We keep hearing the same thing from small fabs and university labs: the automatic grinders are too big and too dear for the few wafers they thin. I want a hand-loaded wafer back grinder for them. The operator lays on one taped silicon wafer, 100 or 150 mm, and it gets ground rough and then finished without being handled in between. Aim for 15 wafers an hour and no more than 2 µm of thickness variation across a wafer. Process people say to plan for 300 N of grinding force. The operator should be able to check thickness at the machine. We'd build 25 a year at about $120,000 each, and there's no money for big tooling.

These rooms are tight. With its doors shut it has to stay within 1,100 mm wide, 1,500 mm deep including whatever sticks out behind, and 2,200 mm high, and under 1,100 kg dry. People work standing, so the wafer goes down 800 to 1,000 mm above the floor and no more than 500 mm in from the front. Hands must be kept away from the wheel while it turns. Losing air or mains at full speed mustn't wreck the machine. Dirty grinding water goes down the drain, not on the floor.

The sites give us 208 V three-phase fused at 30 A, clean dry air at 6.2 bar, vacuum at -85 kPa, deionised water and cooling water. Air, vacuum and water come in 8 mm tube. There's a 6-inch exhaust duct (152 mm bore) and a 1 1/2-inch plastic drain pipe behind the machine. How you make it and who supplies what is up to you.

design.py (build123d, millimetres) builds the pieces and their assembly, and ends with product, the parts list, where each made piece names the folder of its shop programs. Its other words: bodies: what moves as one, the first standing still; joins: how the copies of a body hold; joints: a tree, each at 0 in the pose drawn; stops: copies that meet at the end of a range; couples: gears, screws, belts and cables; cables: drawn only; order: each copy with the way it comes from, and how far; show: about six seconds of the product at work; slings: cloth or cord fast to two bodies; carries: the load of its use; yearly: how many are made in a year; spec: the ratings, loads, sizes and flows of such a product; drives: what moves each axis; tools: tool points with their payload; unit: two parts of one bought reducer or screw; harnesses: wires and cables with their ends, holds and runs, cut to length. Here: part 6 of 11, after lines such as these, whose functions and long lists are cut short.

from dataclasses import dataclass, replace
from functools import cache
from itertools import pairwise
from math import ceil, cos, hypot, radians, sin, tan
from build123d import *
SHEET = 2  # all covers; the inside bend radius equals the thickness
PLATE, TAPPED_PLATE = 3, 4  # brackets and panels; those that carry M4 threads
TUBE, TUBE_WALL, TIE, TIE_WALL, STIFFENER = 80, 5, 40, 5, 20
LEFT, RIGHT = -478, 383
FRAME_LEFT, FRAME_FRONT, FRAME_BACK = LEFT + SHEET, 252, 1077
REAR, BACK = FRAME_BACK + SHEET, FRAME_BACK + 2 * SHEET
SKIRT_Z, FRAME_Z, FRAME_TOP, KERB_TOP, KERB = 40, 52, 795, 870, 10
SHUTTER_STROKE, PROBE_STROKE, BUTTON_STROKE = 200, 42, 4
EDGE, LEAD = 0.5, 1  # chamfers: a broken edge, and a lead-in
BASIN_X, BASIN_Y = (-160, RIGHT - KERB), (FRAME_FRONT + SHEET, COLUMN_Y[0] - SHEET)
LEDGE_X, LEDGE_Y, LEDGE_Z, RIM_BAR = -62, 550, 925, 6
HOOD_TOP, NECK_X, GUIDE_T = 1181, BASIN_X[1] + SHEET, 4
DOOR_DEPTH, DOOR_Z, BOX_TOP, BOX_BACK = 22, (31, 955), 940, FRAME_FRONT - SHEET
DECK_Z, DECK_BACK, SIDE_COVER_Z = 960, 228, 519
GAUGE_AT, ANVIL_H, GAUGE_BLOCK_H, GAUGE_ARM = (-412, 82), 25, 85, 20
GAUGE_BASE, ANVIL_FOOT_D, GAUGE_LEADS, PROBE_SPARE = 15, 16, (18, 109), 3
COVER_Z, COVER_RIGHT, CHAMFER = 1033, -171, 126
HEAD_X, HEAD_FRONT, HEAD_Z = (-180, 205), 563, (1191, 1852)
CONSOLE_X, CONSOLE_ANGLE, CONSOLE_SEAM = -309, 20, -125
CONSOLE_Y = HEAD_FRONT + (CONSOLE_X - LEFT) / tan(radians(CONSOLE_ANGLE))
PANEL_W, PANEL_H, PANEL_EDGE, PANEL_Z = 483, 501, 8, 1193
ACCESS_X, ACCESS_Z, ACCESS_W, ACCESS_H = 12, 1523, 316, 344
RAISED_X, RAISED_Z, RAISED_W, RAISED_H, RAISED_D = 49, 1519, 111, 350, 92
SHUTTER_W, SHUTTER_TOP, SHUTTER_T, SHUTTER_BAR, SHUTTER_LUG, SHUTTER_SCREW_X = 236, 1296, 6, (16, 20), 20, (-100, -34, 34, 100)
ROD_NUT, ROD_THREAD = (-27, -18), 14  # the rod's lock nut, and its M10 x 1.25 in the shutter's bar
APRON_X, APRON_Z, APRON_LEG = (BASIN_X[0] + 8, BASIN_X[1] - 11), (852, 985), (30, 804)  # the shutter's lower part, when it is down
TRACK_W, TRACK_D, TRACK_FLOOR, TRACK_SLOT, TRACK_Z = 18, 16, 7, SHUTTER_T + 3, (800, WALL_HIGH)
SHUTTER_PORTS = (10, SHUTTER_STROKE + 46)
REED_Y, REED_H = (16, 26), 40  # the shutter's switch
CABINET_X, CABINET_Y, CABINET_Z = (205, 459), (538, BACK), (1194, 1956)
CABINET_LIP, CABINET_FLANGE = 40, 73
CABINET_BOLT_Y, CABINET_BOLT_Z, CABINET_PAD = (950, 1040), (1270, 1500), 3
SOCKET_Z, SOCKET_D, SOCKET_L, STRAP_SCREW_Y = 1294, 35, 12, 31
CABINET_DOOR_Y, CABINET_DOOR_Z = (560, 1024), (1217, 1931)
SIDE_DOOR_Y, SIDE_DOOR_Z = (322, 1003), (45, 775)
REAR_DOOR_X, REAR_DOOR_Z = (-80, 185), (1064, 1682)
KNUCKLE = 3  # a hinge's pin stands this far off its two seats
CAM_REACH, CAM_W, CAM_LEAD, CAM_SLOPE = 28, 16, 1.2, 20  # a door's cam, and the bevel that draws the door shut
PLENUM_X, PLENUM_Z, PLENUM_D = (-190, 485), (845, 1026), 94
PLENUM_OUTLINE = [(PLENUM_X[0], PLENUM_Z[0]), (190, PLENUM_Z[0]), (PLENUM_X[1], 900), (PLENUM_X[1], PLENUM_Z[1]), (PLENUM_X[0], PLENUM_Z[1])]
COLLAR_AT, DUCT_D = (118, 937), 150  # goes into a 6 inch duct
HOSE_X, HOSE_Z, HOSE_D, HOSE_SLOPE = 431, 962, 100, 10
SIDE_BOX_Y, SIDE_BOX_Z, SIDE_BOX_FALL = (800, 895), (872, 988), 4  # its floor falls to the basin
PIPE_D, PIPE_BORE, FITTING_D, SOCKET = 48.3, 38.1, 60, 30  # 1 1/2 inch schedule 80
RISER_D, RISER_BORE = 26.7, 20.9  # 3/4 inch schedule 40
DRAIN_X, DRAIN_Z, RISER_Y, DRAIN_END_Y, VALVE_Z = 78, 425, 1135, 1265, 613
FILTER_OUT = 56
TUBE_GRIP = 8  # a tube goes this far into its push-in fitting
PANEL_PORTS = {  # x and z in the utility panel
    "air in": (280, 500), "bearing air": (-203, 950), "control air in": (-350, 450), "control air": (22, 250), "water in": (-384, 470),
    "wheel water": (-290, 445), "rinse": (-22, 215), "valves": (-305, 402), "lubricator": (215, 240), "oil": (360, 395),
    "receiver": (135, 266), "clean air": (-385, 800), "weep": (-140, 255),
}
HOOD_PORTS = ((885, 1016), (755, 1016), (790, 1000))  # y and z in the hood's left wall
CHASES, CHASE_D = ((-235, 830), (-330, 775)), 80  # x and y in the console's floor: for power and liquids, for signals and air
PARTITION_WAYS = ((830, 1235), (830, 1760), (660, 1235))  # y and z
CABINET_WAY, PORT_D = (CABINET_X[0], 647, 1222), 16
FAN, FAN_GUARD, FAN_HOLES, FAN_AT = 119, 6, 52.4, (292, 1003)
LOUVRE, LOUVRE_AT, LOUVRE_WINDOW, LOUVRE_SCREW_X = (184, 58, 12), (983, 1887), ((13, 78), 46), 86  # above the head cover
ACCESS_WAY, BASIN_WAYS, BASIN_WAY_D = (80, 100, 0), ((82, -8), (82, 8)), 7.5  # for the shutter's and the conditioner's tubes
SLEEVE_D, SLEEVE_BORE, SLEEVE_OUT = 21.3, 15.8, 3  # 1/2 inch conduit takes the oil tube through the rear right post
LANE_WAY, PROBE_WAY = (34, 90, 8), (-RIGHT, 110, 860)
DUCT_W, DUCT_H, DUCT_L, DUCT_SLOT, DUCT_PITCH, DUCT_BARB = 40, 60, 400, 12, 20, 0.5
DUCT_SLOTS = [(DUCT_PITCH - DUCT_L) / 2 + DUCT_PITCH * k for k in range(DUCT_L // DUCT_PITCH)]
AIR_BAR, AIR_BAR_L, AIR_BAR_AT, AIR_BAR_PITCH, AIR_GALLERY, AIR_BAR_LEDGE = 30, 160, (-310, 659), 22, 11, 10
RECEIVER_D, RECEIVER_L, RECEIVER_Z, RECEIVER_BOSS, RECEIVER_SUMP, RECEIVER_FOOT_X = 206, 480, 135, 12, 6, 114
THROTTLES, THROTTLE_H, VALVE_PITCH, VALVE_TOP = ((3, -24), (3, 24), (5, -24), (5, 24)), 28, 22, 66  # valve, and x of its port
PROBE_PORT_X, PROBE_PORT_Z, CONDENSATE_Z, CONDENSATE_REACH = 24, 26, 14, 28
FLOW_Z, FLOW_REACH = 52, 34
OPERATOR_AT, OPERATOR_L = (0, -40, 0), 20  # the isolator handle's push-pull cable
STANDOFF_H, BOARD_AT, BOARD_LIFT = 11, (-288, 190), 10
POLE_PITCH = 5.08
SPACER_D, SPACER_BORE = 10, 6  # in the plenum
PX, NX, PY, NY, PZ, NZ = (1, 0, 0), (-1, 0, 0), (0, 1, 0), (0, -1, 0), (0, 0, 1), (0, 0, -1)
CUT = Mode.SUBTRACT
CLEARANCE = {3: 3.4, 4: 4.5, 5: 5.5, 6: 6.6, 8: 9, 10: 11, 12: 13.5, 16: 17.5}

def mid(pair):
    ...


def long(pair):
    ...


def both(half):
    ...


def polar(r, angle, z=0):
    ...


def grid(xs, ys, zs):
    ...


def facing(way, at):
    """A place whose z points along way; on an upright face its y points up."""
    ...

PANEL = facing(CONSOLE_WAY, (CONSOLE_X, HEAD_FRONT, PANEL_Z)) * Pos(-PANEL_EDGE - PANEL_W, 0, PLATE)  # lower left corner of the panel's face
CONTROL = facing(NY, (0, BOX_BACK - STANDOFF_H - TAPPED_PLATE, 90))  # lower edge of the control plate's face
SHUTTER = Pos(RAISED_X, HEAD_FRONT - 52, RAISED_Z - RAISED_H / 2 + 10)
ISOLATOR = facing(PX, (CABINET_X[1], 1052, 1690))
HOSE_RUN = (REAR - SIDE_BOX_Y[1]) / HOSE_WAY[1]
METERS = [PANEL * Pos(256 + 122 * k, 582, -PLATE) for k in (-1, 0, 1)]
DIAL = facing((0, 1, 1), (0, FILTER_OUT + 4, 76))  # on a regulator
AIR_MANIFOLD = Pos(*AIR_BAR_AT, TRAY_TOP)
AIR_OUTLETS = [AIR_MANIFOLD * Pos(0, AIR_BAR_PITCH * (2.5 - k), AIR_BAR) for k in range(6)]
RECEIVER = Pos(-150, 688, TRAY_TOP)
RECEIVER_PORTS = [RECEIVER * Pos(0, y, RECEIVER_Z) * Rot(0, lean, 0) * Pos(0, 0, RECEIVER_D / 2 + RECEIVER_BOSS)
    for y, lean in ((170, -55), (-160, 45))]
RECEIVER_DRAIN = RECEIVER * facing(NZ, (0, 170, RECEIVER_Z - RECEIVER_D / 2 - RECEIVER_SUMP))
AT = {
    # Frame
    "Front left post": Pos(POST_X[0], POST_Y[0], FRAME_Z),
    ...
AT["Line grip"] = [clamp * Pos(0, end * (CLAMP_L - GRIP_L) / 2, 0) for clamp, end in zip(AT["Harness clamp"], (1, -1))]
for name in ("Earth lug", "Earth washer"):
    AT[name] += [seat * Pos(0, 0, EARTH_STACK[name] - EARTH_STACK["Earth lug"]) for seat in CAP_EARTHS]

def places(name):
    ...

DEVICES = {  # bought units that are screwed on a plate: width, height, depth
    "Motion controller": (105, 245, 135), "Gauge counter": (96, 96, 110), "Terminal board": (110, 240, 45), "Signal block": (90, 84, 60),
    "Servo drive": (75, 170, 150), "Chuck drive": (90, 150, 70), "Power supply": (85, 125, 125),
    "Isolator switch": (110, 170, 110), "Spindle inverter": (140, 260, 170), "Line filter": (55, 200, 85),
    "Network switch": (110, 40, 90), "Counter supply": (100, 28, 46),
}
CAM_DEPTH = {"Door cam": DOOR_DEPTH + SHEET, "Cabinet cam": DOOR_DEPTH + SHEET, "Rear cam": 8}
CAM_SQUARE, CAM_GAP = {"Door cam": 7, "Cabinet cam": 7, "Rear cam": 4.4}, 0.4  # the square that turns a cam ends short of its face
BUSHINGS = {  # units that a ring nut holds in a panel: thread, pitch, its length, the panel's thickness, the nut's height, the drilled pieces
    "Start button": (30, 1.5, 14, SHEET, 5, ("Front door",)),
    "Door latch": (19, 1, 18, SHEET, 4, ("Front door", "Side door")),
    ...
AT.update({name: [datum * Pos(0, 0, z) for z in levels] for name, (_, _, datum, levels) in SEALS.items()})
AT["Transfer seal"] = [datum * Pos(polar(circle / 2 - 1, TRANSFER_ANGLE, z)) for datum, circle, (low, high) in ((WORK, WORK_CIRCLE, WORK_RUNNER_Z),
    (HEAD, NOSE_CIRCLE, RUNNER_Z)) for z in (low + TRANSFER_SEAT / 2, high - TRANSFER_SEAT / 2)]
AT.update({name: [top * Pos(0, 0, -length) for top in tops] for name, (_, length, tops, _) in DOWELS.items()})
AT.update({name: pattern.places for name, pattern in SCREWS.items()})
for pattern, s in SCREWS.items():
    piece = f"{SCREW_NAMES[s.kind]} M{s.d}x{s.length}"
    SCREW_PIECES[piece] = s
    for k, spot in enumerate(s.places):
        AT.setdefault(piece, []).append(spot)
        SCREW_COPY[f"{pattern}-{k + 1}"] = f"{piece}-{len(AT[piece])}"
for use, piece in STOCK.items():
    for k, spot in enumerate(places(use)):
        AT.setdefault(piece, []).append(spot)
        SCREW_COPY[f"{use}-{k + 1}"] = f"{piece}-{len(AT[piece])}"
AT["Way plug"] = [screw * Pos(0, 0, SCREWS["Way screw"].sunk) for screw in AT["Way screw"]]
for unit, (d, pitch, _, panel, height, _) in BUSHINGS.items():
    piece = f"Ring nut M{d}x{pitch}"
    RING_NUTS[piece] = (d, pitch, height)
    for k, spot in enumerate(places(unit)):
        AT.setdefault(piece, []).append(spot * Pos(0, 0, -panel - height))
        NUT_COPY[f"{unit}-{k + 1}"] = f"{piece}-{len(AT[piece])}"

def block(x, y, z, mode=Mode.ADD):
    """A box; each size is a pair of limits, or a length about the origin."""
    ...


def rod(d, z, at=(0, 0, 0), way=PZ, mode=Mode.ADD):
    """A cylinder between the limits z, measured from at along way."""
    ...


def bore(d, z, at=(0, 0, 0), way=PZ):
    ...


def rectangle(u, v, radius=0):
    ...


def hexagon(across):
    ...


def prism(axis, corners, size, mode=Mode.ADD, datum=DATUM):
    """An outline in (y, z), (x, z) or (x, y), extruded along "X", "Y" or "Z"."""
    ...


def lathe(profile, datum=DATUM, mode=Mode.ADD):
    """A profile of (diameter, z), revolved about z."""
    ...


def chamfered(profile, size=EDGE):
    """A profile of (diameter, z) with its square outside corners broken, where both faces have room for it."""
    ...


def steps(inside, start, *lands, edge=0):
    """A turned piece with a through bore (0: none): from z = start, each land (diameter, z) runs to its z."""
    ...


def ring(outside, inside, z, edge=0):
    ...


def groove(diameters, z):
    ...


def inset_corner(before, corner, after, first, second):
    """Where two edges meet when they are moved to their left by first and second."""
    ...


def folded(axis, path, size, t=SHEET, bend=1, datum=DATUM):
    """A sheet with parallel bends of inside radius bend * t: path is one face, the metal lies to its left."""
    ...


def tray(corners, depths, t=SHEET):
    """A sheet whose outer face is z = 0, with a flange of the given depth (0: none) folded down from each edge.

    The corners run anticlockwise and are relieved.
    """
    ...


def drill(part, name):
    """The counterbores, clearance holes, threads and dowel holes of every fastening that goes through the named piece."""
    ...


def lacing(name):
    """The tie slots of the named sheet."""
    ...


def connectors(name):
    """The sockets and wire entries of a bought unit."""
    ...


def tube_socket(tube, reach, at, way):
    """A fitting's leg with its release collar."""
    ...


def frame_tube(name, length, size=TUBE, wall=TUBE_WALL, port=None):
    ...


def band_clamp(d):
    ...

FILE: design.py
# ---------------------------------------------------------------- Control box, deck and gauge


def make_bulkhead():
    """The base's front wall, which is also the control box's back."""
    with BuildPart() as part:
        prism("Y", [(LEFT, SKIRT_Z), (-RIGHT, SKIRT_Z), (-RIGHT, DOOR_Z[0]), (RIGHT, DOOR_Z[0]), (RIGHT, BOX_TOP), (LEFT, BOX_TOP)],
            (BOX_BACK, FRAME_FRONT))
        for place in AT["Lane grommet"][:2]:  # cable ways
            prism("Z", rectangle(*LANE_WAY), (0, SHEET), CUT, place)
        drill(part, "Bulkhead")
    return part.part


def make_box_shell():
    with BuildPart() as part:
        folded("Y", [(RIGHT, DOOR_Z[0]), (RIGHT, BOX_TOP), (-RIGHT, BOX_TOP), (-RIGHT, DOOR_Z[0])], (DOOR_DEPTH + SHEET, BOX_BACK))
        bore(PORT_D, (0, SHEET), PROBE_WAY, PX)  # the probe's leads
        drill(part, "Box shell")
    return part.part


def make_box_floor():
    with BuildPart() as part:
        block(2 * (RIGHT - SHEET), (0, BOX_BACK - DOOR_DEPTH - SHEET), (0, SHEET))
    return part.part


def make_box_rim():
    height, rim = BOX_TOP - DOOR_Z[0], 21
    with BuildPart() as part:
        prism("Z", rectangle(2 * RIGHT, (0, height), 4), (-SHEET, 0))
        prism("Z", rectangle(2 * (RIGHT - rim), (rim, height - rim), 6), (-SHEET, 0), CUT)
    return part.part


def make_hinge_stiffener():
    return frame_tube("Hinge stiffener", BOX_TOP - DOOR_Z[0] - 9, STIFFENER, SHEET)


def make_corner_shelf():
    with BuildPart() as part:
        block((-230, 0), (0, 130), (-SHEET, 0))
    return part.part


def make_cover_bracket():
    with BuildPart() as part:
        folded("Z", [(-88, 0), (0, 0), (0, 25)], (-52, -2))
        drill(part, "Cover bracket")
    return part.part


def make_side_cover():
    with BuildPart() as part:
        folded("Z", [(0, BOX_BACK - DOOR_DEPTH), (0, 0), (-RIGHT - LEFT, 0)], (0, BOX_TOP - 0.5 - SIDE_COVER_Z))
        drill(part, "Side cover")
    return part.part


def make_side_cover_floor():
    with BuildPart() as part:
        prism("Z", rectangle((SHEET, -RIGHT - LEFT), (SHEET, BOX_BACK - DOOR_DEPTH), SHEET), (0, SHEET))
    return part.part


def make_deck():
    lip = DECK_Z - BOX_TOP
    with BuildPart() as part:
        tray(rectangle((LEFT, RIGHT), (0, DECK_BACK - DOOR_DEPTH)), (lip,) * 4)
        bore(GAUGE_LEADS[0], (-SHEET, 0), (GAUGE_AT[0], GAUGE_AT[1] + GAUGE_LEADS[1] - DOOR_DEPTH, 0))  # the probe's leads
        drill(part, "Deck")
    return part.part


def make_deck_spacer():
    with BuildPart() as part:
        ring(14, 0, (0, DECK_Z - SHEET - BOX_TOP), EDGE)
        drill(part, "Deck spacer")
    return part.part


def make_gauge_base():
    # Under the deck: anvil and block are clamped to it, so the measuring loop doesn't bend with the sheet
    z = (-SHEET - GAUGE_BASE, -SHEET)
    with BuildPart() as part:
        prism("Z", rectangle(52, (-16, 140), 4), z)
        bore(GAUGE_LEADS[0], z, (0, GAUGE_LEADS[1], 0))
        drill(part, "Gauge base")
    return part.part


def make_gauge_rest():
    with BuildPart() as part:
        ring(66, ANVIL_FOOT_D + 0.5, (0, PLATE))
    return part.part


def make_gauge_anvil():
    with BuildPart() as part:
        lathe(chamfered([(0, 0), (ANVIL_FOOT_D, 0), (ANVIL_FOOT_D, PLATE + 0.3), (20, PLATE + 0.3), (20, ANVIL_H - 7),
            (16, ANVIL_H - 6), (16, ANVIL_H), (0, ANVIL_H)]))
        drill(part, "Gauge anvil")
    return part.part


def make_gauge_block():
    with BuildPart() as part:
        prism("Z", rectangle(52, (72, 140), 1), (0, GAUGE_BLOCK_H))
        bore(GAUGE_LEADS[0], (0, 50), (0, GAUGE_LEADS[1], 0))
        bore(6, (72, 106), (0, 0, 44), PY)
        bore(6, (0, 26), (0, 114, 24), PX)
        drill(part, "Gauge block")
    return part.part


def make_gauge_arm():
    with BuildPart() as part:
        prism("Z", [(-11, -12, 4), (11, -12, 4), (26, 72), (26, 140, 1), (-26, 140, 1), (-26, 72)], (0, GAUGE_ARM))
        bore(12, (0, GAUGE_ARM))
        drill(part, "Gauge arm")
    return part.part


def make_probe_body():
    with BuildPart() as part:
        lathe([(4.1, -6), (12, -6), (12, 96), (8, 103), (0, 103), (0, 8 + PROBE_STROKE), (8, 8 + PROBE_STROKE), (8, -PROBE_SPARE),
            (4.1, -PROBE_SPARE)])
    return part.part


def make_probe_plunger():
    tip = ANVIL_H + PROBE_STROKE - GAUGE_BLOCK_H
    with BuildPart() as part:
        lathe([(0, tip), (6, tip, 2), (6, tip + 8), (4, tip + 8), (4, PROBE_STROKE), (7.9, PROBE_STROKE), (7.9, PROBE_STROKE + 8),
            (0, PROBE_STROKE + 8)])
    return part.part


# ---------------------------------------------------------------- Doors, hinges, latches and buttons


def pan_door(name, width, height):
    with BuildPart() as part:
        tray(rectangle(width, height), (DOOR_DEPTH,) * 4)
        bore(5, (-SHEET, 0), (12 - width / 2, height / 2, -13), PY)  # to hang it by for painting
        drill(part, name)
    return part.part


def make_front_door():
    return pan_door("Front door", 2 * RIGHT, long(DOOR_Z))


def make_side_door():
    return pan_door("Side door", long(SIDE_DOOR_Y), long(SIDE_DOOR_Z))


def make_cabinet_door():
    return pan_door("Cabinet door", long(CABINET_DOOR_Y), long(CABINET_DOOR_Z))


def door_seal(x, y):
    """A channel-section lip seal inside a pan door, within the limits x and y"""
    def inset(by):
        return rectangle((x[0] + by, x[1] - by), (y[0] + by, y[1] - by), 10 - by)

    base, lip = -SHEET, -DOOR_DEPTH - 0.4  # 24 high when free, and squeezed by a sixth; drawn as it sits
    with BuildPart() as part:
        prism("Z", inset(0), (lip, base))
        prism("Z", inset(8), (lip, base), CUT)
        prism("Z", inset(2), (lip + 2, base - 2), CUT)
    return part.part


def make_front_door_seal():
    return door_seal(both(RIGHT - 6), (6 - long(DOOR_Z) / 2, BOX_TOP - 6 - mid(DOOR_Z)))


def make_cabinet_door_seal():
    return door_seal(both(long(CABINET_DOOR_Y) / 2 - 6), both(long(CABINET_DOOR_Z) / 2 - 6))


def make_rear_door():
    with BuildPart() as part:
        prism("Z", rectangle(long(REAR_DOOR_X), long(REAR_DOOR_Z), 2), (-SHEET, 0))
        drill(part, "Rear door")
    return part.part


def hinge_half(length, seat):
    """Half a continuous hinge along z; the leaves meet 15 degrees past parallel.

    seat: "door" lies along +y; "flat" along -y and "corner" along +x carry the pin.
    """
    t, count = 1.5, 2 * round(length / 100) + 1
    width, pitch = (KNUCKLE - t) / tan(radians(7.5)), length / count
    face = (-KNUCKLE, t - KNUCKLE)

    def strip(start, end, z):
        block(*{"door": (face, (start, end)), "flat": (face, (-start, -end)), "corner": ((start, end), face)}[seat], z)

    with BuildPart() as part:
        strip(KNUCKLE + 0.6, width if seat == "door" else width + 3, length)
        for k in range(seat == "door", count, 2):
            z = (k * pitch - length / 2 + 0.1, (k + 1) * pitch - length / 2 - 0.1)
            strip(0, KNUCKLE + 0.6, z)
            rod(2 * KNUCKLE - 0.2, z)
        rod(2.6 if seat == "door" else 2.5, both(length / 2), mode=CUT if seat == "door" else Mode.ADD)
    return part.part


def make_front_hinge_leaf():
    return hinge_half(880, "flat")


def make_front_hinge_wing():
    return hinge_half(880, "door")


def make_corner_hinge_leaf():
    return hinge_half(700, "corner")


def make_corner_hinge_wing():
    return hinge_half(700, "door")


def make_rear_hinge_leaf():
    return hinge_half(610, "flat")


def make_rear_hinge_wing():
    return hinge_half(610, "door")


def bushing(name):
    """The threaded barrel that passes through the panel."""
    rod(BUSHINGS[name][0], (-BUSHINGS[name][2], 0))


def latch_cam(name, reach, width):
    z, square = (-CAM_DEPTH[name] - PLATE, -CAM_DEPTH[name]), CAM_SQUARE[name] + 0.2
    prism("Z", rectangle((-width / 2, reach), width, width / 3), z)
    prism("Z", rectangle(square, square, EDGE), z, CUT)


def cam_square(name):
    prism("Z", rectangle(CAM_SQUARE[name], CAM_SQUARE[name], EDGE), (CAM_GAP - CAM_DEPTH[name] - PLATE, -CAM_DEPTH[name]))


def make_door_latch():
    with BuildPart() as part:
        lathe([(0, 0), (24, 0), (21, 3), (0, 3)])
        bushing("Door latch")
        bore(12.1, (-18, 3))
    return part.part


def make_door_latch_stud():
    with BuildPart() as part:
        steps(0, -CAM_DEPTH["Door cam"], (15, -18.1), (12, 3.1), (15, 5))
        cam_square("Door cam")
        block(15, 2, (3.5, 5), CUT)
        drill(part, "Door latch stud")
    return part.part


def door_cam_blank():
    with BuildPart() as part:
        latch_cam("Door cam", CAM_REACH, CAM_W)
    return part.part


def make_door_cam():
    edge, face = -CAM_W / 2, -CAM_DEPTH["Door cam"]
    with BuildPart() as part:
        add(door_cam_blank())
        prism("X", [(edge, face - CAM_LEAD), (edge + CAM_LEAD / tan(radians(CAM_SLOPE)), face), (edge, face)], 2 * CAM_REACH, CUT)
    return part.part


def make_cabinet_latch():
    with BuildPart() as part:
        prism("Z", rectangle(34, (-112, 26), 5), (0, 4))
        bushing("Cabinet latch")
        bore(12.1, (-18, 4))
    return part.part


def make_cabinet_handle():
    with BuildPart() as part:
        steps(0, -CAM_DEPTH["Cabinet cam"], (15, -18.1), (12, 4.1), (24, 18))
        cam_square("Cabinet cam")
        prism("Z", rectangle(18, (-105, 0), 5), (9, 17))
        groove((14, 15), (17.5, 18))  # lock cylinder and keyway: the handle turns only with its key
        block(1.6, 8, (10, 18), CUT)
        drill(part, "Cabinet handle")
    return part.part


def make_cabinet_cam():
    reach, half, ramp, face = 62, 9, 24, -CAM_DEPTH["Cabinet cam"]
    run, drop, _ = polar(18, 15)
    with BuildPart() as part:
        latch_cam("Cabinet cam", reach, 2 * half)
        # The ramp draws the door onto its seal
        folded("X", [(half + PLATE + run, face - drop), (half + PLATE, face), (0, face)], (reach - ramp, reach), PLATE)
    return part.part


def make_rear_latch():
    with BuildPart() as part:
        rod(17, (0, 1))
        bushing("Rear latch")
        bore(7.1, (-7, 1))
    return part.part


def make_rear_latch_paddle():
    with BuildPart() as part:
        steps(0, -CAM_DEPTH["Rear cam"], (9, -7.1), (7, 1.1))
        cam_square("Rear cam")
        prism("Z", rectangle(18, 48, 3), (1.1, 4))
        drill(part, "Rear latch paddle")
    return part.part


def make_rear_cam():
    with BuildPart() as part:
        latch_cam("Rear cam", 36, 12)
        block((26, 32), 12, (-CAM_DEPTH["Rear cam"], -2 * SHEET))
    return part.part


def button_room(stem):
    """The guide and the room in which a button's plunger travels."""
    bore(stem + 0.1, (-4, 20))
    bore(stem + 4, (-8 - BUTTON_STROKE, -4))


def make_start_button():
    with BuildPart() as part:
        lathe([(0, 0), (38, 0), (38, 18, 2), (29, 18), (29, 4), (0, 4)])
        bushing("Start button")
        block(20, 20, (-55, -14))  # contacts
        button_room(10)
    return part.part


def make_start_button_cap():
    with BuildPart() as part:
        lathe([(0, -8), (13.9, -8), (13.9, -4), (10, -4), (10, 9), (28, 9), (28, 17, 2), (0, 17)])
    return part.part


def make_stop_button():
    with BuildPart() as part:
        lathe([(0, 0), (34, 0), (34, 8), (28, 12), (0, 12)])
        bushing("Stop button")
        block(15, 15, (-50, -14))  # contacts
        button_room(10)
    return part.part


def make_stop_button_cap():
    with BuildPart() as part:
        lathe([(0, -8), (13.9, -8), (13.9, -4), (10, -4), (10, 17), (40, 17), (40, 27, 6), (0, 29)])
    return part.part


def make_instruction_plate():
    with BuildPart() as part:
        prism("Z", rectangle(181, 79, 1), (0, 1.5))
    return part.part


def make_caution_plate():
    with BuildPart() as part:
        prism("Z", rectangle(129, 79, 1), (0, 1.5))
    return part.part


def make_rating_plate():
    with BuildPart() as part:
        prism("Z", rectangle(190, 45, 2), (0, 1))
    return part.part


# ---------------------------------------------------------------- Base covers


def make_left_panel():
    with BuildPart() as part:
        prism("X", rectangle((FRAME_FRONT + 1, FRAME_BACK), (SKIRT_Z, BOX_TOP), 2), (LEFT, FRAME_LEFT))
        drill(part, "Left panel")
    return part.part


def make_left_cover():
    drop = COVER_Z - BOX_TOP - 1
    with BuildPart() as part:
        tray([(LEFT, DECK_BACK + 0.5), (COVER_RIGHT - CHAMFER, DECK_BACK + 0.5), (COVER_RIGHT, DECK_BACK + 0.5 + CHAMFER), (COVER_RIGHT, REAR),
            (LEFT, REAR)], (drop, drop, drop, 0, drop))
        block((COVER_RIGHT - 2 * SHEET, COVER_RIGHT), (FRAME_BACK - 1, REAR), (-drop, 0), CUT)
        for chase in CHASES:  # cable ways, clear of the grommets in the console's floor
            bore(CHASE_D + 6, (-SHEET, 0), (*chase, 0))
        for y, z in HOOD_PORTS:
            bore(PORT_D, (-SHEET, 0), (COVER_RIGHT, y, z - COVER_Z), PX)
        drill(part, "Left cover")
    return part.part


def make_utility_panel():
    top, step = COVER_Z - SHEET - 1, KERB_TOP - 1
    with BuildPart() as part:
        prism("Y", [(LEFT + 6, SKIRT_Z + 5), (NECK_X, SKIRT_Z + 5), (NECK_X, step), (CABINET_X[0] - 1, step), (CABINET_X[0] - 1, top),
            (LEFT + 6, top)], (FRAME_BACK, REAR))
        bore(FITTING_D + 4, (FRAME_BACK, REAR), (DRAIN_X, 0, DRAIN_Z), PY)
        for port, (x, z) in PANEL_PORTS.items():
            bore(SLEEVE_D + 0.7 if port == "oil" else PORT_D, (FRAME_BACK, REAR), (x, 0, z), PY)
        with Locations(*AT["Filter screw"][:2], AT["Lubricator screw"][1]):  # these screws go on into the post
            bore(CLEARANCE[5], (-PLATE - SHEET, 0))
        lacing("Utility panel")
        drill(part, "Utility panel")
    return part.part


def make_neck():
    """The painted wall under the cabinet."""
    with BuildPart() as part:
        folded("Z", [(NECK_X, HEAD_FRONT + 4), (NECK_X, REAR), (CABINET_X[0], REAR)], (KERB_TOP, CABINET_Z[0]))
        prism("X", rectangle((SIDE_BOX_Y[0] - 4, SIDE_BOX_Y[1] + 4), (FRAME_TOP, SIDE_BOX_Z[1] + 4), 4),
            (BASIN_X[1], NECK_X), CUT)  # over the side box
        drill(part, "Neck")
    return part.part


# ---------------------------------------------------------------- Console

CONSOLE_PLAN = [(CONSOLE_SEAM + 22, REAR), (LEFT, REAR), (LEFT, CONSOLE_Y), (CONSOLE_X, HEAD_FRONT), (HEAD_X[0], HEAD_FRONT),
    (HEAD_X[0], HEAD_FRONT + 32)]


def console_plate():
    inside = [(*inset_corner(*CONSOLE_PLAN[k - 1 : k + 2], SHEET, SHEET), SHEET) for k in range(1, 5)]
    prism("Z", [*inside, (HEAD_X[0] - SHEET, FRAME_BACK)], (0, SHEET))


def make_console_shell():
    with BuildPart() as part:
        folded("Z", CONSOLE_PLAN, (COVER_Z, HEAD_Z[1]))
        for window in ((32, 256), (276, 482)):
            prism("Z", rectangle((12, 414), window, 6), (-PLATE - SHEET - 1, 0), CUT, PANEL)
        with Locations(*METERS):
            bore(44, (-SHEET - 1, 1))
        drill(part, "Console shell")
    return part.part


def make_console_floor():
    with BuildPart() as part:
        console_plate()
        for chase in CHASES:
            bore(CHASE_D, (0, SHEET), (*chase, 0))
        drill(part, "Console floor")
    return part.part


def make_console_roof():
    with BuildPart() as part:
        console_plate()
    return part.part


def make_console_partition():
    with BuildPart() as part:
        prism("X", rectangle((HEAD_FRONT + 32, FRAME_BACK), (COVER_Z, HEAD_Z[1])), (HEAD_X[0] - SHEET, HEAD_X[0]))
        for way in PARTITION_WAYS:
            bore(CHASE_D, (-SHEET, 0), (HEAD_X[0], *way), PX)
        lacing("Console partition")
    return part.part


def make_console_panel():
    with BuildPart() as part:
        prism("Z", rectangle((0, PANEL_W), (0, PANEL_H), 2), (-PLATE, 0))
        for name, width, height in (("Monitor", 222, 164), ("Keypad", 50, 30), ("Counter", 58, 38)):
            for place in places(name):
                prism("Z", rectangle(width, height, 1), (-PLATE - 1, 1), CUT, PANEL.inverse() * place)
        drill(part, "Console panel")
    return part.part


def make_meter():
    with BuildPart() as part:
        prism("Z", rectangle(88, 54, 3), (0, 10))
        rod(42, (-36, 0))
        block(66, 36, (6, 10), CUT)
        drill(part, "Meter")
    return part.part


def scale_ticks(radius, z, count, sweep, centre=(0, 0)):
    """Ticks engraved in the face at z, each fifth one longer, and a hand that lies on the first."""
    start = 90 - sweep / 2
    with Locations(centre):
        for ticks, length in ((count + 1, 2.5), (count // 5 + 1, 4.5)):
            with PolarLocations(radius - length / 2, ticks, start, sweep, endpoint=True):
                block(length, 0.5, (z - 0.3, z), CUT)
        with PolarLocations(0, 1, start + sweep):
            block((0, radius - 5), 0.8, (z, z + 0.5))
        rod(4, (z, z + 0.8))


def make_meter_dial():
    with BuildPart() as part:
        block(66, 36, (6, 8))
        scale_ticks(30, 8, 20, 100, (0, -15))
    return part.part


def make_monitor():
    with BuildPart() as part:
        prism("Z", rectangle(250, 184, 6), (0, 7))
        block(220, 162, (-90, 0))
        with BuildSketch(Plane.XY.offset(-90)):
            Rectangle(220, 162)
        with BuildSketch(Plane.XY.offset(-215)):
            Rectangle(60, 60)
        loft()
        with BuildSketch(Plane.XY.offset(7)):
            Rectangle(222, 166)
        with BuildSketch(Plane.XY.offset(-20)):
            Rectangle(184, 138)
        loft(mode=CUT)
        block(90, (-81, -50), (-150, -90))
        connectors("Monitor")
        drill(part, "Monitor")
    return part.part


def make_monitor_screen():
    with BuildPart() as part:
        with BuildSketch(Plane.YZ):
            with BuildLine():
                Polyline((-68, -18), (-68, -20), (68, -20), (68, -18))
                ThreePointArc((68, -18), (0, -11), (-68, -18))
            make_face()
        extrude(amount=91, both=True)
    return part.part


def make_keypad():
    with BuildPart() as part:
        prism("Z", rectangle(92, 80, 3), (0, 8))
        block(48, 28, (-12, 0))
        with GridLocations(19, 19, 4, 4):
            block(14, 14, (8, 15))
        connectors("Keypad")
        drill(part, "Keypad")
    return part.part


def make_counter():
    with BuildPart() as part:
        prism("Z", rectangle(80, 50, 3), (0, 8))
        block(56, 36, (-60, 0))
        block(58, 32, (4, 8), CUT)
        drill(part, "Counter")
    return part.part


def make_panel_gauge():
    with BuildPart() as part:
        lathe([(0, 0), (66, 0), (64, 6), (58, 6), (57, 4), (0, 4)])
        scale_ticks(27, 4, 20, 270)
        bushing("Panel gauge")
        steps(0, -42, (12, -28), (48, -14))
    return part.part


def make_key_switch():
    with BuildPart() as part:
        lathe([(0, 0), (34, 0), (34, 6), (28, 10), (20, 10), (20, 14), (0, 14)])
        prism("X", rectangle(22, (13, 38), 5), 2.5)
        bushing("Key switch")
        block(15, 15, (-50, -14))
    return part.part


def make_jog_lever():
    with BuildPart() as part:
        lathe([(0, 0), (28, 0), (28, 3), (24, 5), (18, 5), (12, 10, 3), (4, 10), (4, 24), (7, 34, 2.5), (0, 34)])
        bushing("Jog lever")
        block(15, 15, (-50, -14))
    return part.part


def make_speed_knob():
    with BuildPart() as part:
        lathe([(0, 0), (24, 0), (24, 3), (17, 4), (15, 17, 2), (0, 17)])
        bushing("Speed knob")
        rod(9, (-24, -9))
    return part.part


def make_toggle_switch():
    with BuildPart() as part:
        prism("Z", hexagon(15), (0, 3))
        lathe([(0, 3), (11, 3), (11, 7), (3.5, 7), (5.5, 22, 2), (0, 22)])
        bushing("Toggle switch")
        rod(11, (-26, -9))
    return part.part


# ---------------------------------------------------------------- Head cover


def make_head_cover():
    with BuildPart() as part:
        tray(rectangle(long(HEAD_X), long(HEAD_Z)), (14, 32, 32, 32))
        prism("Z", rectangle(ACCESS_W - 50, ACCESS_H - 50, 10), (-SHEET, 0), CUT, Pos(ACCESS_X - mid(HEAD_X), ACCESS_Z - mid(HEAD_Z)))
        drill(part, "Head cover")
    return part.part


def make_head_roof():
    with BuildPart() as part:
        block(long(HEAD_X) - 1, (32, FRAME_BACK - 0.5 - HEAD_FRONT), (-SHEET, 0))
    return part.part


def make_access_plate():
    with BuildPart() as part:
        prism("Z", rectangle(ACCESS_W, ACCESS_H, 3), (0, SHEET))
        bore(PORT_D, (0, SHEET), ACCESS_WAY)
        drill(part, "Access plate")
    return part.part


def make_raised_box():
    with BuildPart() as part:
        tray(rectangle(RAISED_W, RAISED_H), (0, RAISED_D, RAISED_D, RAISED_D))
        drill(part, "Raised box")
    return part.part


def make_shutter_bracket():
    wall, top = 52 - SHEET, RAISED_H - 10 - SHEET
    with BuildPart() as part:
        folded("X", [(-24, -PLATE), (wall, -PLATE), (wall, top), (wall - RAISED_D + 5, top)], 66, PLATE)
        drill(part, "Shutter bracket")
    return part.part


def make_shutter_cylinder():
    with BuildPart() as part:
        steps(0, 0, (30, 20), (27, SHUTTER_STROKE + 36), (30, SHUTTER_STROKE + 56))
        bushing("Shutter cylinder")
        bore(10.1, (-16, 20))
        bore(25, (20, SHUTTER_STROKE + 36))
        for z in SHUTTER_PORTS:  # push-in ports
            rod(8, (11, 22), (0, 0, z), PX)
            bore(4, (22 - TUBE_GRIP, 22), (0, 0, z), PX)
    return part.part


def make_shutter_rod():
    with BuildPart() as part:
        steps(0, ROD_NUT[0] - ROD_THREAD, (10, SHUTTER_STROKE + 20), (24.9, SHUTTER_STROKE + 36))
        prism("Z", hexagon(17), ROD_NUT)
    return part.part


def make_shutter_bar():
    (thick, high), lug = SHUTTER_BAR, SHUTTER.position.Z + ROD_NUT[0] - SHUTTER_TOP
    half = [(SHUTTER_W / 2, -high, 2), (SHUTTER_W / 2, 0, 2), (SHUTTER_LUG / 2, 0, 8), (SHUTTER_LUG / 2, lug)]
    with BuildPart() as part:
        prism("Y", half + [(-x, *rest) for x, *rest in half[::-1]], thick)
        drill(part, "Shutter bar")
    return part.part


def make_shutter():
    # It comes down once the chuck has run in. Its apron then spans the basin from wall to wall, stepped over the ledge,
    # and its leg never leaves the track
    left, ledge, leg, right = (x - RAISED_X for x in (APRON_X[0], LEDGE_X + 4, APRON_X[1] - APRON_LEG[0], APRON_X[1]))
    toe, hem, step, shoulder = (z + SHUTTER_STROKE - SHUTTER_TOP for z in (APRON_LEG[1], APRON_Z[0], LEDGE_Z + 4, APRON_Z[1]))
    half = SHUTTER_W / 2
    with BuildPart() as part:
        prism("Y", [(*corner, 5) for corner in ((half, 0), (-half, 0), (-half, shoulder), (left, shoulder), (left, step), (ledge, step), (ledge, hem),
            (leg, hem), (leg, toe), (right, toe), (right, shoulder), (half, shoulder))], SHUTTER_T)
        drill(part, "Shutter")
    return part.part


def make_shutter_track():
    # Keeps the shutter from turning on its rod
    with BuildPart() as part:
        block(long(TRACK_Z), TRACK_W, (0, TRACK_D))
        block(long(TRACK_Z), TRACK_SLOT, (TRACK_FLOOR, TRACK_D), CUT)
        drill(part, "Shutter track")
    return part.part


def make_shutter_switch():
    # It stands beside the cylinder, and senses the piston's magnet when the shutter is right down
    with BuildPart() as part:
        block(16, REED_Y, (0, REED_H))
        block(28, (REED_Y[1], REED_Y[1] + 12), (0, 4))
        drill(part, "Shutter switch")
    return part.part

def make_head_panel():
    with BuildPart() as part:
        prism("Y", rectangle((CONSOLE_SEAM, CABINET_X[0] - 1), (COVER_Z, HEAD_Z[1]), 2), (REAR, BACK))
        prism("Y", rectangle((REAR_DOOR_X[0] - 2, REAR_DOOR_X[1] + 2), (REAR_DOOR_Z[0] - 2, REAR_DOOR_Z[1] + 2), 3), (REAR, BACK), CUT)
        drill(part, "Head panel")
    return part.part


def make_rear_jamb():
    with BuildPart() as part:
        folded("Z", [(0, -13), (0, 0), (-28, 0)], (0, HEAD_Z[1] - SHEET - 1 - COVER_Z))
        drill(part, "Rear jamb")
    return part.part


# ---------------------------------------------------------------- Power cabinet


def make_cabinet_shell():
    (left, right), (front, back) = CABINET_X, CABINET_Y
    with BuildPart() as part:
        folded("Z", [(right, back - CABINET_FLANGE), (right, back), (left, back), (left, front), (right, front), (right, front + CABINET_LIP)],
            CABINET_Z)
        prism("Z", rectangle(*LANE_WAY), (0, SHEET), CUT, AT["Lane grommet"][2])  # cable way
        with Locations(ISOLATOR):
            bore(13, (-SHEET, 0), OPERATOR_AT)
        with Locations(AT["Large socket"], AT["Service outlet"]):
            bore(SOCKET_D + 0.5, (-SHEET, 0))
        for side in (-1, 1):  # the warm air leaves sideways, over the head's roof
            prism("Z", rectangle([side * x for x in LOUVRE_WINDOW[0]], LOUVRE_WINDOW[1], 3), (-SHEET, 0), CUT, AT["Outlet louvre"])
        drill(part, "Cabinet shell")
    return part.part


def cabinet_end(name):
    """A plate between the shell's walls, with the lip on which the door shuts."""
    half, deep = long(CABINET_Y) / 2, long(CABINET_X)
    lip = (CABINET_LIP - half, half - CABINET_FLANGE)
    with BuildPart() as part:
        prism("Z", rectangle((SHEET - deep, -2 * SHEET), 2 * (half - SHEET), SHEET), (-SHEET, 0))
        if name == "Cabinet floor":
            bore(FAN - 5, both(SHEET), (AT[name].inverse() * AT["Fan guard"]).position)
        folded("Y", [(0, -CABINET_LIP), (0, 0), (-20, 0)], lip if name == "Cabinet roof" else [-y for y in lip])
        drill(part, name)
    return part.part


def make_cabinet_roof():
    return cabinet_end("Cabinet roof")


def make_cabinet_floor():
    return cabinet_end("Cabinet floor")


def make_cabinet_pad():
    # Keeps the cabinet's heat out of the column
    with BuildPart() as part:
        prism("Z", rectangle(long(CABINET_BOLT_Y) + 24, 40, 4), (0, CABINET_PAD))
        drill(part, "Cabinet pad")
    return part.part


def make_isolator_base():
    with BuildPart() as part:
        prism("Z", rectangle(36, (-131, 104), 5), (0, 10))
        prism("X", [(-60, 10), (70, 10), (30, 42, 20), (-25, 42, 20)], (-4, 14))
        rod(12, (-OPERATOR_L, 0), OPERATOR_AT)
        bore(12.1, (-4, 14), (0, 0, 26), PX)
        drill(part, "Isolator base")
    return part.part


def make_isolator_lever():
    with BuildPart() as part:
        prism("X", [(16, 12, 8), (16, 42, 12), (-30, 40, 20), (-122, 42, 6), (-122, 20, 6), (-30, 20, 10), (-14, 12, 6)], (-17, -4.1))
        rod(12, (-5, 14), (0, 0, 26), PX)
    return part.part


def make_conduit_elbow():
    with BuildPart() as part:
        bushing("Conduit elbow")
        prism("Z", hexagon(40), (0, 8))
        rod(34, (8, 24))
        with Locations((0, 0, 24)):
            Sphere(18)
        lathe([(0, 0), (34, 0), (34, 22), (42, 22), (42, 40), (0, 40)], facing((0, 1, 1), (0, 0, 24)))
        bore(24, (-12, 26))
        bore(25, (0, 40), (0, 0, 24), (0, 1, 1))
    return part.part


def make_service_switch():
    with BuildPart() as part:
        prism("Z", rectangle(20, 20, 2), (0, 8))
        lathe([(0, 8), (4, 8), (6, 22, 2), (0, 22)])
        bushing("Service switch")
    return part.part


def socket_face(d):
    prism("Z", rectangle(d + 6, d + 6, 4), (0, PLATE))
    ring(d, d - 6, (PLATE, 18))


def make_small_socket():
    with BuildPart() as part:
        socket_face(26)
        bushing("Small socket")
    return part.part


def make_large_socket():
    with BuildPart() as part:
        socket_face(40)
        rod(SOCKET_D, (-SOCKET_L, 0))
        drill(part, "Large socket")
    return part.part


def make_service_outlet():
    # Its strap lies behind the wall
    with BuildPart() as part:
        rod(SOCKET_D, (-SOCKET_L, 2))
        prism("Z", rectangle(20, 2 * STRAP_SCREW_Y + 14, 4), (-SHEET - 8, -SHEET))
        with GridLocations(12.7, 1, 2, 1):  # NEMA 5-15
            block(2, (-1, 7), (-8, 2), CUT)
        bore(5, (-8, 2), (0, -9, 0))
        drill(part, "Service outlet")
    return part.part


# ---------------------------------------------------------------- Exhaust


def make_plenum_back():
    with BuildPart() as part:
        prism("Y", [(*corner, 2 * SHEET) for corner in PLENUM_OUTLINE], (0, SHEET))
        bore(HOSE_D - 6, (0, SHEET), (HOSE_X, 0, HOSE_Z), PY)
        drill(part, "Plenum back")
    return part.part


def make_plenum_rim():
    top = PLENUM_Z[1] - SHEET
    with BuildPart() as part:
        folded("Y", [(PLENUM_X[0], top), *PLENUM_OUTLINE[:3], (PLENUM_X[1], top)], (0, PLENUM_D - 2 * SHEET))
        bore(RISER_BORE, (PLENUM_Z[0], PLENUM_Z[0] + SHEET), (DRAIN_X, RISER_Y - REAR - SHEET, 0))
    return part.part


def make_plenum_top():
    with BuildPart() as part:
        block(long(PLENUM_X), (0, PLENUM_D - 2 * SHEET), (-SHEET, 0))
    return part.part


def make_plenum_face():
    with BuildPart() as part:
        prism("Y", [(*corner, 2 * SHEET) for corner in PLENUM_OUTLINE], (0, SHEET))
        bore(DUCT_D - 2 * SHEET, (0, SHEET), (COLLAR_AT[0], 0, COLLAR_AT[1]), PY)
        drill(part, "Plenum face")
    return part.part


def make_plenum_spacer():
    with BuildPart() as part:
        ring(SPACER_D, SPACER_BORE, (0, PLENUM_D - 2 * SHEET))
    return part.part


def make_exhaust_collar():
    with BuildPart() as part:
        ring(DUCT_D, DUCT_D - 2 * SHEET, (0, 50))
    return part.part


def make_side_box():
    # Welded all round to the basin's wall, so that what is thrown in runs back
    (low, top), deep = SIDE_BOX_Z, long(SIDE_BOX_Y)
    with BuildPart() as part:
        tray([(BASIN_X[1], low), (PLENUM_X[1], low + SIDE_BOX_FALL), (PLENUM_X[1], top), (BASIN_X[1], top)], (deep, deep, deep, 0))
    return part.part


def make_side_box_end():
    wall, side, low, top = BASIN_X[1], PLENUM_X[1] - SHEET, SIDE_BOX_Z[0] + SHEET, SIDE_BOX_Z[1] - SHEET
    rise = SIDE_BOX_FALL * (side - wall) / (PLENUM_X[1] - wall)
    with BuildPart() as part:
        prism("Y", [(wall, low), (side, low + rise, SHEET), (side, top, SHEET), (wall, top)], (SIDE_BOX_Y[1] - SHEET, SIDE_BOX_Y[1]))
        bore(HOSE_D - 6, (-SHEET, 0), AT["Hose spigot"][0].position, PY)
    return part.part


def make_hose_spigot():
    with BuildPart() as part:
        ring(HOSE_D, HOSE_D - 2 * SHEET, (-12, 38))
        split(bisect_by=Plane.XY.rotated((HOSE_SLOPE, 0, 0)))
    return part.part


def make_exhaust_hose():
    half, cuff, ribs = HOSE_RUN / 2 - 12, 26, 11
    pitch = 2 * (half - cuff) / ribs
    wave = [corner for k in range(ribs) for corner in ((HOSE_D + 3, cuff - half + k * pitch), (HOSE_D + 10, cuff - half + (k + 0.5) * pitch))]
    with BuildPart() as part:
        lathe([(HOSE_D - 0.4, -half), (HOSE_D + 3, -half), *wave, (HOSE_D + 3, half - cuff), (HOSE_D + 3, half), (HOSE_D - 0.4, half)])
    return part.part


def make_hose_clamp():
    return band_clamp(HOSE_D + 3)


# ---------------------------------------------------------------- Air, water, vacuum and oil


def push_in_ports(across, body, reach, tube, at):
    """The inlet and outlet fittings of a unit, along x."""
    prism("X", hexagon(across), both(reach - 2), datum=Pos(at))
    rod(across + 4, both(body), at, PX)
    rod(tube + 5, both(reach), at, PX)
    bore(tube - 3, both(reach), at, PX)
    for way in (PX, NX):
        bore(tube, (reach - TUBE_GRIP, reach), at, way)


def make_filter_head():
    with BuildPart() as part:
        prism("Z", rectangle(74, (FILTER_OUT - 35, FILTER_OUT + 35), 10), (-46, 0))
        block(60, (0, PLATE), (-30, 26))  # wall bracket
        block(44, (PLATE, FILTER_OUT - 35), (-30, -4))
        push_in_ports(21, 38, 43, 10, (0, FILTER_OUT, -20))
        drill(part, "Filter head")
    return part.part


def bowl_profile(inset):
    return [(0, -46), (66 - 2 * inset, -46), (66 - 2 * inset, inset - 146, 22 - inset), (0, inset - 146)]


def make_filter_bowl():
    with BuildPart() as part:
        lathe(bowl_profile(1.5), Pos(0, FILTER_OUT, 0))
        lathe(bowl_profile(4.5), Pos(0, FILTER_OUT, 0), CUT)
        rod(10, (-162, -143), (0, FILTER_OUT, 0))  # drain cock
    return part.part


def make_filter_guard():
    axis = Pos(0, FILTER_OUT, 0)
    with BuildPart() as part:
        lathe(bowl_profile(0), axis)
        with Locations(axis):
            rod(70, (-60, -46))
            bore(14, (-146, -140))
            with PolarLocations(33, 8, 22.5):  # windows
                for z in (-74, -95, -116):
                    block(8, 9, (z - 7, z + 7), CUT)
        lathe(bowl_profile(1), axis, CUT)
    return part.part


def make_regulator():
    """With its gauge, which looks up and out."""
    with BuildPart() as part:
        block(80, (0, PLATE), (-34, 10))
        block(36, (PLATE, FILTER_OUT), (-12, 10))
        lathe([(0, -66), (30, -66, 4), (30, -42), (42, -36), (42, 20), (14, 20), (14, 64), (0, 64)], Pos(0, FILTER_OUT, 0))
        lathe([(0, -14), (52, -14, 4), (56, 14), (50, 14), (50, 11), (0, 11)], DIAL)
        push_in_ports(17, 22, 30, 10, (0, FILTER_OUT, 0))
        drill(part, "Regulator")
    return part.part


def make_regulator_dial():
    with BuildPart() as part:
        rod(49.9, (0, 1.5))
        scale_ticks(23, 1.5, 20, 270)
    return part.part


def make_utility_plate():
    with BuildPart() as part:
        prism("Z", rectangle(120, 34, 2), (0, 1))
    return part.part


def make_lubricator_pump():
    with BuildPart() as part:
        prism("Z", rectangle(152, (PLATE, 120), 8), (130, 140))
        block(130, (0, PLATE), (110, 150))
        for x in both(52):
            block((x - 9, x + 9), (0, PLATE), (150, 212))
        rod(56, (PLATE, 52), (0, 0, 170), PY)  # timer motor
        block(50, (PLATE, 46), (140, 160))
        lathe([(0, 140), (46, 140), (46, 152), (22, 166), (12, 166), (12, 178), (0, 178)], Pos(42, 86, 0))
        rod(44, (140, 152), (-42, 84, 0))  # filler cap
        rod(26, (20, 130), (42, 86, 0))
        drill(part, "Lubricator pump")
    return part.part


def make_lubricator_tank():
    with BuildPart() as part:
        prism("Z", rectangle(142, (8, 114), 12), (0, 130))
        fillet(part.edges().group_by(Axis.Z)[0], 8)
        prism("Z", rectangle(152, (PLATE, 120), 8), (122, 130))
        prism("Z", rectangle(136, (11, 111), 9), (5, 130), CUT)
        drill(part, "Lubricator tank")
    return part.part


def make_water_valve():
    with BuildPart() as part:
        block(44, (0, PLATE), (-34, 12))
        block(44, (PLATE, 50), 26)
        prism("Z", rectangle(30, (16, 50), 4), (13, 48))  # coil
        push_in_ports(16, 24, 34, 8, (0, 32, 0))
        connectors("Water valve")
        drill(part, "Water valve")
    return part.part


def make_supply_strip():
    with BuildPart() as part:
        prism("Z", rectangle(50, 270, 3), (0, PLATE))
        drill(part, "Supply strip")
    return part.part


def make_supply_union():
    with BuildPart() as part:
        prism("Z", hexagon(15), (0, 6))
        rod(11, (6, 12))
        prism("Z", hexagon(14), (12, 24))
        bushing("Supply union")
        bore(6, (-14, 24))
    return part.part


def make_valve_manifold():
    with BuildPart() as part:
        block(70, 220, (0, 4))
        block(70, 186, (4, 30))
        with GridLocations(0, VALVE_PITCH, 1, 8):
            block(96, 18, (30, VALVE_TOP))
            block((33, 35), 18, (62, 66), CUT)  # between valve and coil
            bore(4, (64, 66), (42, 0, 0))  # manual override
        for x in both(22):  # silencers
            rod(14, (93, 123), (x, 0, 18), PY)
        connectors("Valve manifold")
        drill(part, "Valve manifold")
    return part.part


def make_vacuum_trap():
    with BuildPart() as part:
        block(60, 140, (0, 4))
        lathe([(0, 4), (100, 4), (100, 150), (108, 150), (108, 180, 6), (0, 180)])
        drill(part, "Vacuum trap")
    return part.part


def make_air_receiver():
    # From the pressure switch's 4.8 bar down to 3 it floats both spindles for 7.5 s, and the inverter brakes the wheel in 2.8 to 4.2 s.
    # No valve shuts the bearing air, so a wheel that coasts with the power off stays afloat
    axis = facing(PY, (0, 0, RECEIVER_Z))
    ports = [RECEIVER.inverse() * port for port in RECEIVER_PORTS]

    def shell(wall):
        half = RECEIVER_L / 2 - wall
        return [(0, -half), (RECEIVER_D - 2 * wall, -half, 50 - wall), (RECEIVER_D - 2 * wall, half, 50 - wall), (0, half)]

    with BuildPart() as part:
        lathe(shell(0), axis)
        for y in both(120):
            block(2 * RECEIVER_FOOT_X + 20, (y - 15, y + 15), (0, 4))
            block(110, (y - 3, y + 3), (4, RECEIVER_Z - 60))
        with Locations(*ports):
            rod(24, (-RECEIVER_BOSS - 2, 0))
            bore(10, (-2 * RECEIVER_BOSS, 0))
        with Locations(RECEIVER.inverse() * RECEIVER_DRAIN):
            rod(22, (-RECEIVER_SUMP - 2, 0))
            bore(8, (-2 * RECEIVER_SUMP, 0))
        lathe(shell(2.5), axis, CUT)
        drill(part, "Air receiver")
    return part.part


def make_condensate_drain():
    # Its timer blows the receiver's low point out into the trap's drain for a second every half hour
    with BuildPart() as part:
        block(36, 60, (0, 4))
        block(36, 28, (4, 26))
        rod(12, both(CONDENSATE_REACH), (0, 0, CONDENSATE_Z), PX)
        prism("Z", rectangle(30, 30, 4), (26, 62))
        block((15, 40), 30, (30, 62))
        for tube, way in ((8, PX), (6, NX)):
            bore(tube, (CONDENSATE_REACH - TUBE_GRIP, CONDENSATE_REACH), (0, 0, CONDENSATE_Z), way)
        connectors("Condensate drain")
        drill(part, "Condensate drain")
    return part.part


def make_probe_regulator():
    # Locked at 0.3 bar, which is 1.5 N on the probe's 8 bore
    with BuildPart() as part:
        block(86, 24, (0, 4))
        prism("Z", rectangle(2 * PROBE_PORT_X + 14, 30, 3), (4, PROBE_PORT_Z))
        lathe([(0, PROBE_PORT_Z), (28, PROBE_PORT_Z), (22, 52), (8, 52), (8, 58), (22, 58), (22, 72, 3), (0, 72)])
        drill(part, "Probe regulator")
    return part.part


def make_speed_controller():
    # A needle beside a check valve, locked at 90 degrees a second for the conditioner, 200 mm/s for the shutter and 40 for the probe
    with BuildPart() as part:
        rod(6, (-5, 0))
        prism("Z", hexagon(10), (0, 5))
        rod(10, (5, 18))
        tube_socket(4, THROTTLE_H, (0, 0, 0), PZ)
        lathe([(0, 0), (7, 0), (7, 10), (3, 10), (3, 13), (7, 13), (7, 17), (0, 17)], facing(NY, (0, 0, 12)))
        bore(2, (-5, THROTTLE_H))
    return part.part


def make_air_manifold():
    # One gallery from the receiver to the safety valve, with outlets for both spindles, the balance, the switch and the gauge
    with BuildPart() as part:
        block((-AIR_BAR / 2, AIR_BAR / 2 + AIR_BAR_LEDGE), AIR_BAR_L, (0, AIR_BAR))
        bore(AIR_GALLERY, both(AIR_BAR_L / 2), (0, 0, AIR_BAR / 2), PY)
        with Locations(*(AIR_MANIFOLD.inverse() * outlet for outlet in AIR_OUTLETS)):
            bore(5, (-AIR_BAR / 2, 0))
        drill(part, "Air manifold")
    return part.part


def make_safety_valve():
    with BuildPart() as part:
        steps(0, -7, (12, 0), (15, 30), (6, 34), (12, 38))
        prism("Z", hexagon(17), (0, 8))
        bore(4, both(8), (0, 0, 14), PX)
    return part.part


def make_flow_switch():
    with BuildPart() as part:
        block(96, 28, (0, 4))
        prism("Z", rectangle(40, 28, 3), (4, FLOW_Z + 14))
        push_in_ports(16, 24, FLOW_REACH, 8, (0, 0, FLOW_Z))
        connectors("Flow switch")
        drill(part, "Flow switch")
    return part.part


def make_pressure_switch():
    with BuildPart() as part:
        block(64, 30, (0, 4))
        block(36, 36, (4, 62))
        connectors("Pressure switch")
        drill(part, "Pressure switch")
    return part.part


# ---------------------------------------------------------------- Electrics


def make_plate_standoff():
    with BuildPart() as part:
        ring(20, 0, (0, STANDOFF_H), EDGE)
        drill(part, "Plate standoff")
    return part.part


def make_control_plate():
    with BuildPart() as part:
        prism("Z", rectangle(690, (0, 810), 4), (-TAPPED_PLATE, 0))
        with Locations(*(CONTROL.inverse() * place for place in AT["Board standoff"])):
            bore(4.2, (0, TAPPED_PLATE))
        lacing("Control plate")
        drill(part, "Control plate")
    return part.part


def make_power_plate():
    with BuildPart() as part:
        prism("Z", rectangle(410, (0, 660), 4), (-TAPPED_PLATE, 0))
        drill(part, "Power plate")
    return part.part


def make_device_rail():
    """Top hat 35 x 7.5."""
    side = [(13.5, 0), (13.5, 6.5), (17.5, 6.5), (17.5, 7.5), (12.5, 7.5), (12.5, 1)]
    with BuildPart() as part:
        prism("X", side + [(-y, z) for y, z in side[::-1]], 180)
        drill(part, "Device rail")
    return part.part


def make_wire_duct():
    half = DUCT_W / 2
    side = [(half, 0), (half, DUCT_H - 6), (half - 2, DUCT_H - 6), (half - 2, DUCT_H - 2), (half - 2 + DUCT_BARB, DUCT_H - 2), (half - 2, DUCT_H),
        (half - 4, DUCT_H), (half - 4, DUCT_H - 8), (half - 2, DUCT_H - 8), (half - 2, 2)]
    with BuildPart() as part:
        prism("Y", side + [(-x, z) for x, z in side[::-1]], DUCT_L)
        with Locations(*grid(0, DUCT_SLOTS, 0)):
            block(DUCT_W, DUCT_SLOT, (8, DUCT_H), CUT)
        drill(part, "Wire duct")
    return part.part


def make_wire_duct_cover():
    """It snaps over the barbs of the duct's fingers."""
    half = DUCT_W / 2
    side = [(half, DUCT_H + 1.5), (half, DUCT_H - 5), (half - 1.2, DUCT_H - 5), (half - 2, DUCT_H - 2), (half - 2 + DUCT_BARB, DUCT_H - 2),
        (half - 2 + DUCT_BARB, DUCT_H)]
    with BuildPart() as part:
        prism("Y", side + [(-x, z) for x, z in side[::-1]], DUCT_L)
    return part.part


def unit_case(name, front=0, radius=2):
    """A case that ends short of the unit's face by front, with an ear above and below."""
    w, h, d = DEVICES[name]
    prism("Z", rectangle(w, h, radius), (0, d - front))
    block(0.6 * w, h + 26, (0, PLATE))


def vents(name, x, columns, rows):
    """Slots in the top and the bottom of a case."""
    w, h, d = DEVICES[name]
    with Locations(*grid(x, both(h / 2), [d - 24 - 7 * k for k in range(rows)])):
        with GridLocations(18, 1, columns, 1):
            block(14, 4, 3, CUT)


def terminal_strip(x, y, z, poles, pitch=POLE_PITCH):
    """An upright row of screw terminals between the limits z."""
    with Locations((x, y)):
        block(12, poles * pitch, z)
        with GridLocations(1, pitch, 1, poles):
            bore(0.6 * pitch, (z[1] - 3, z[1]))
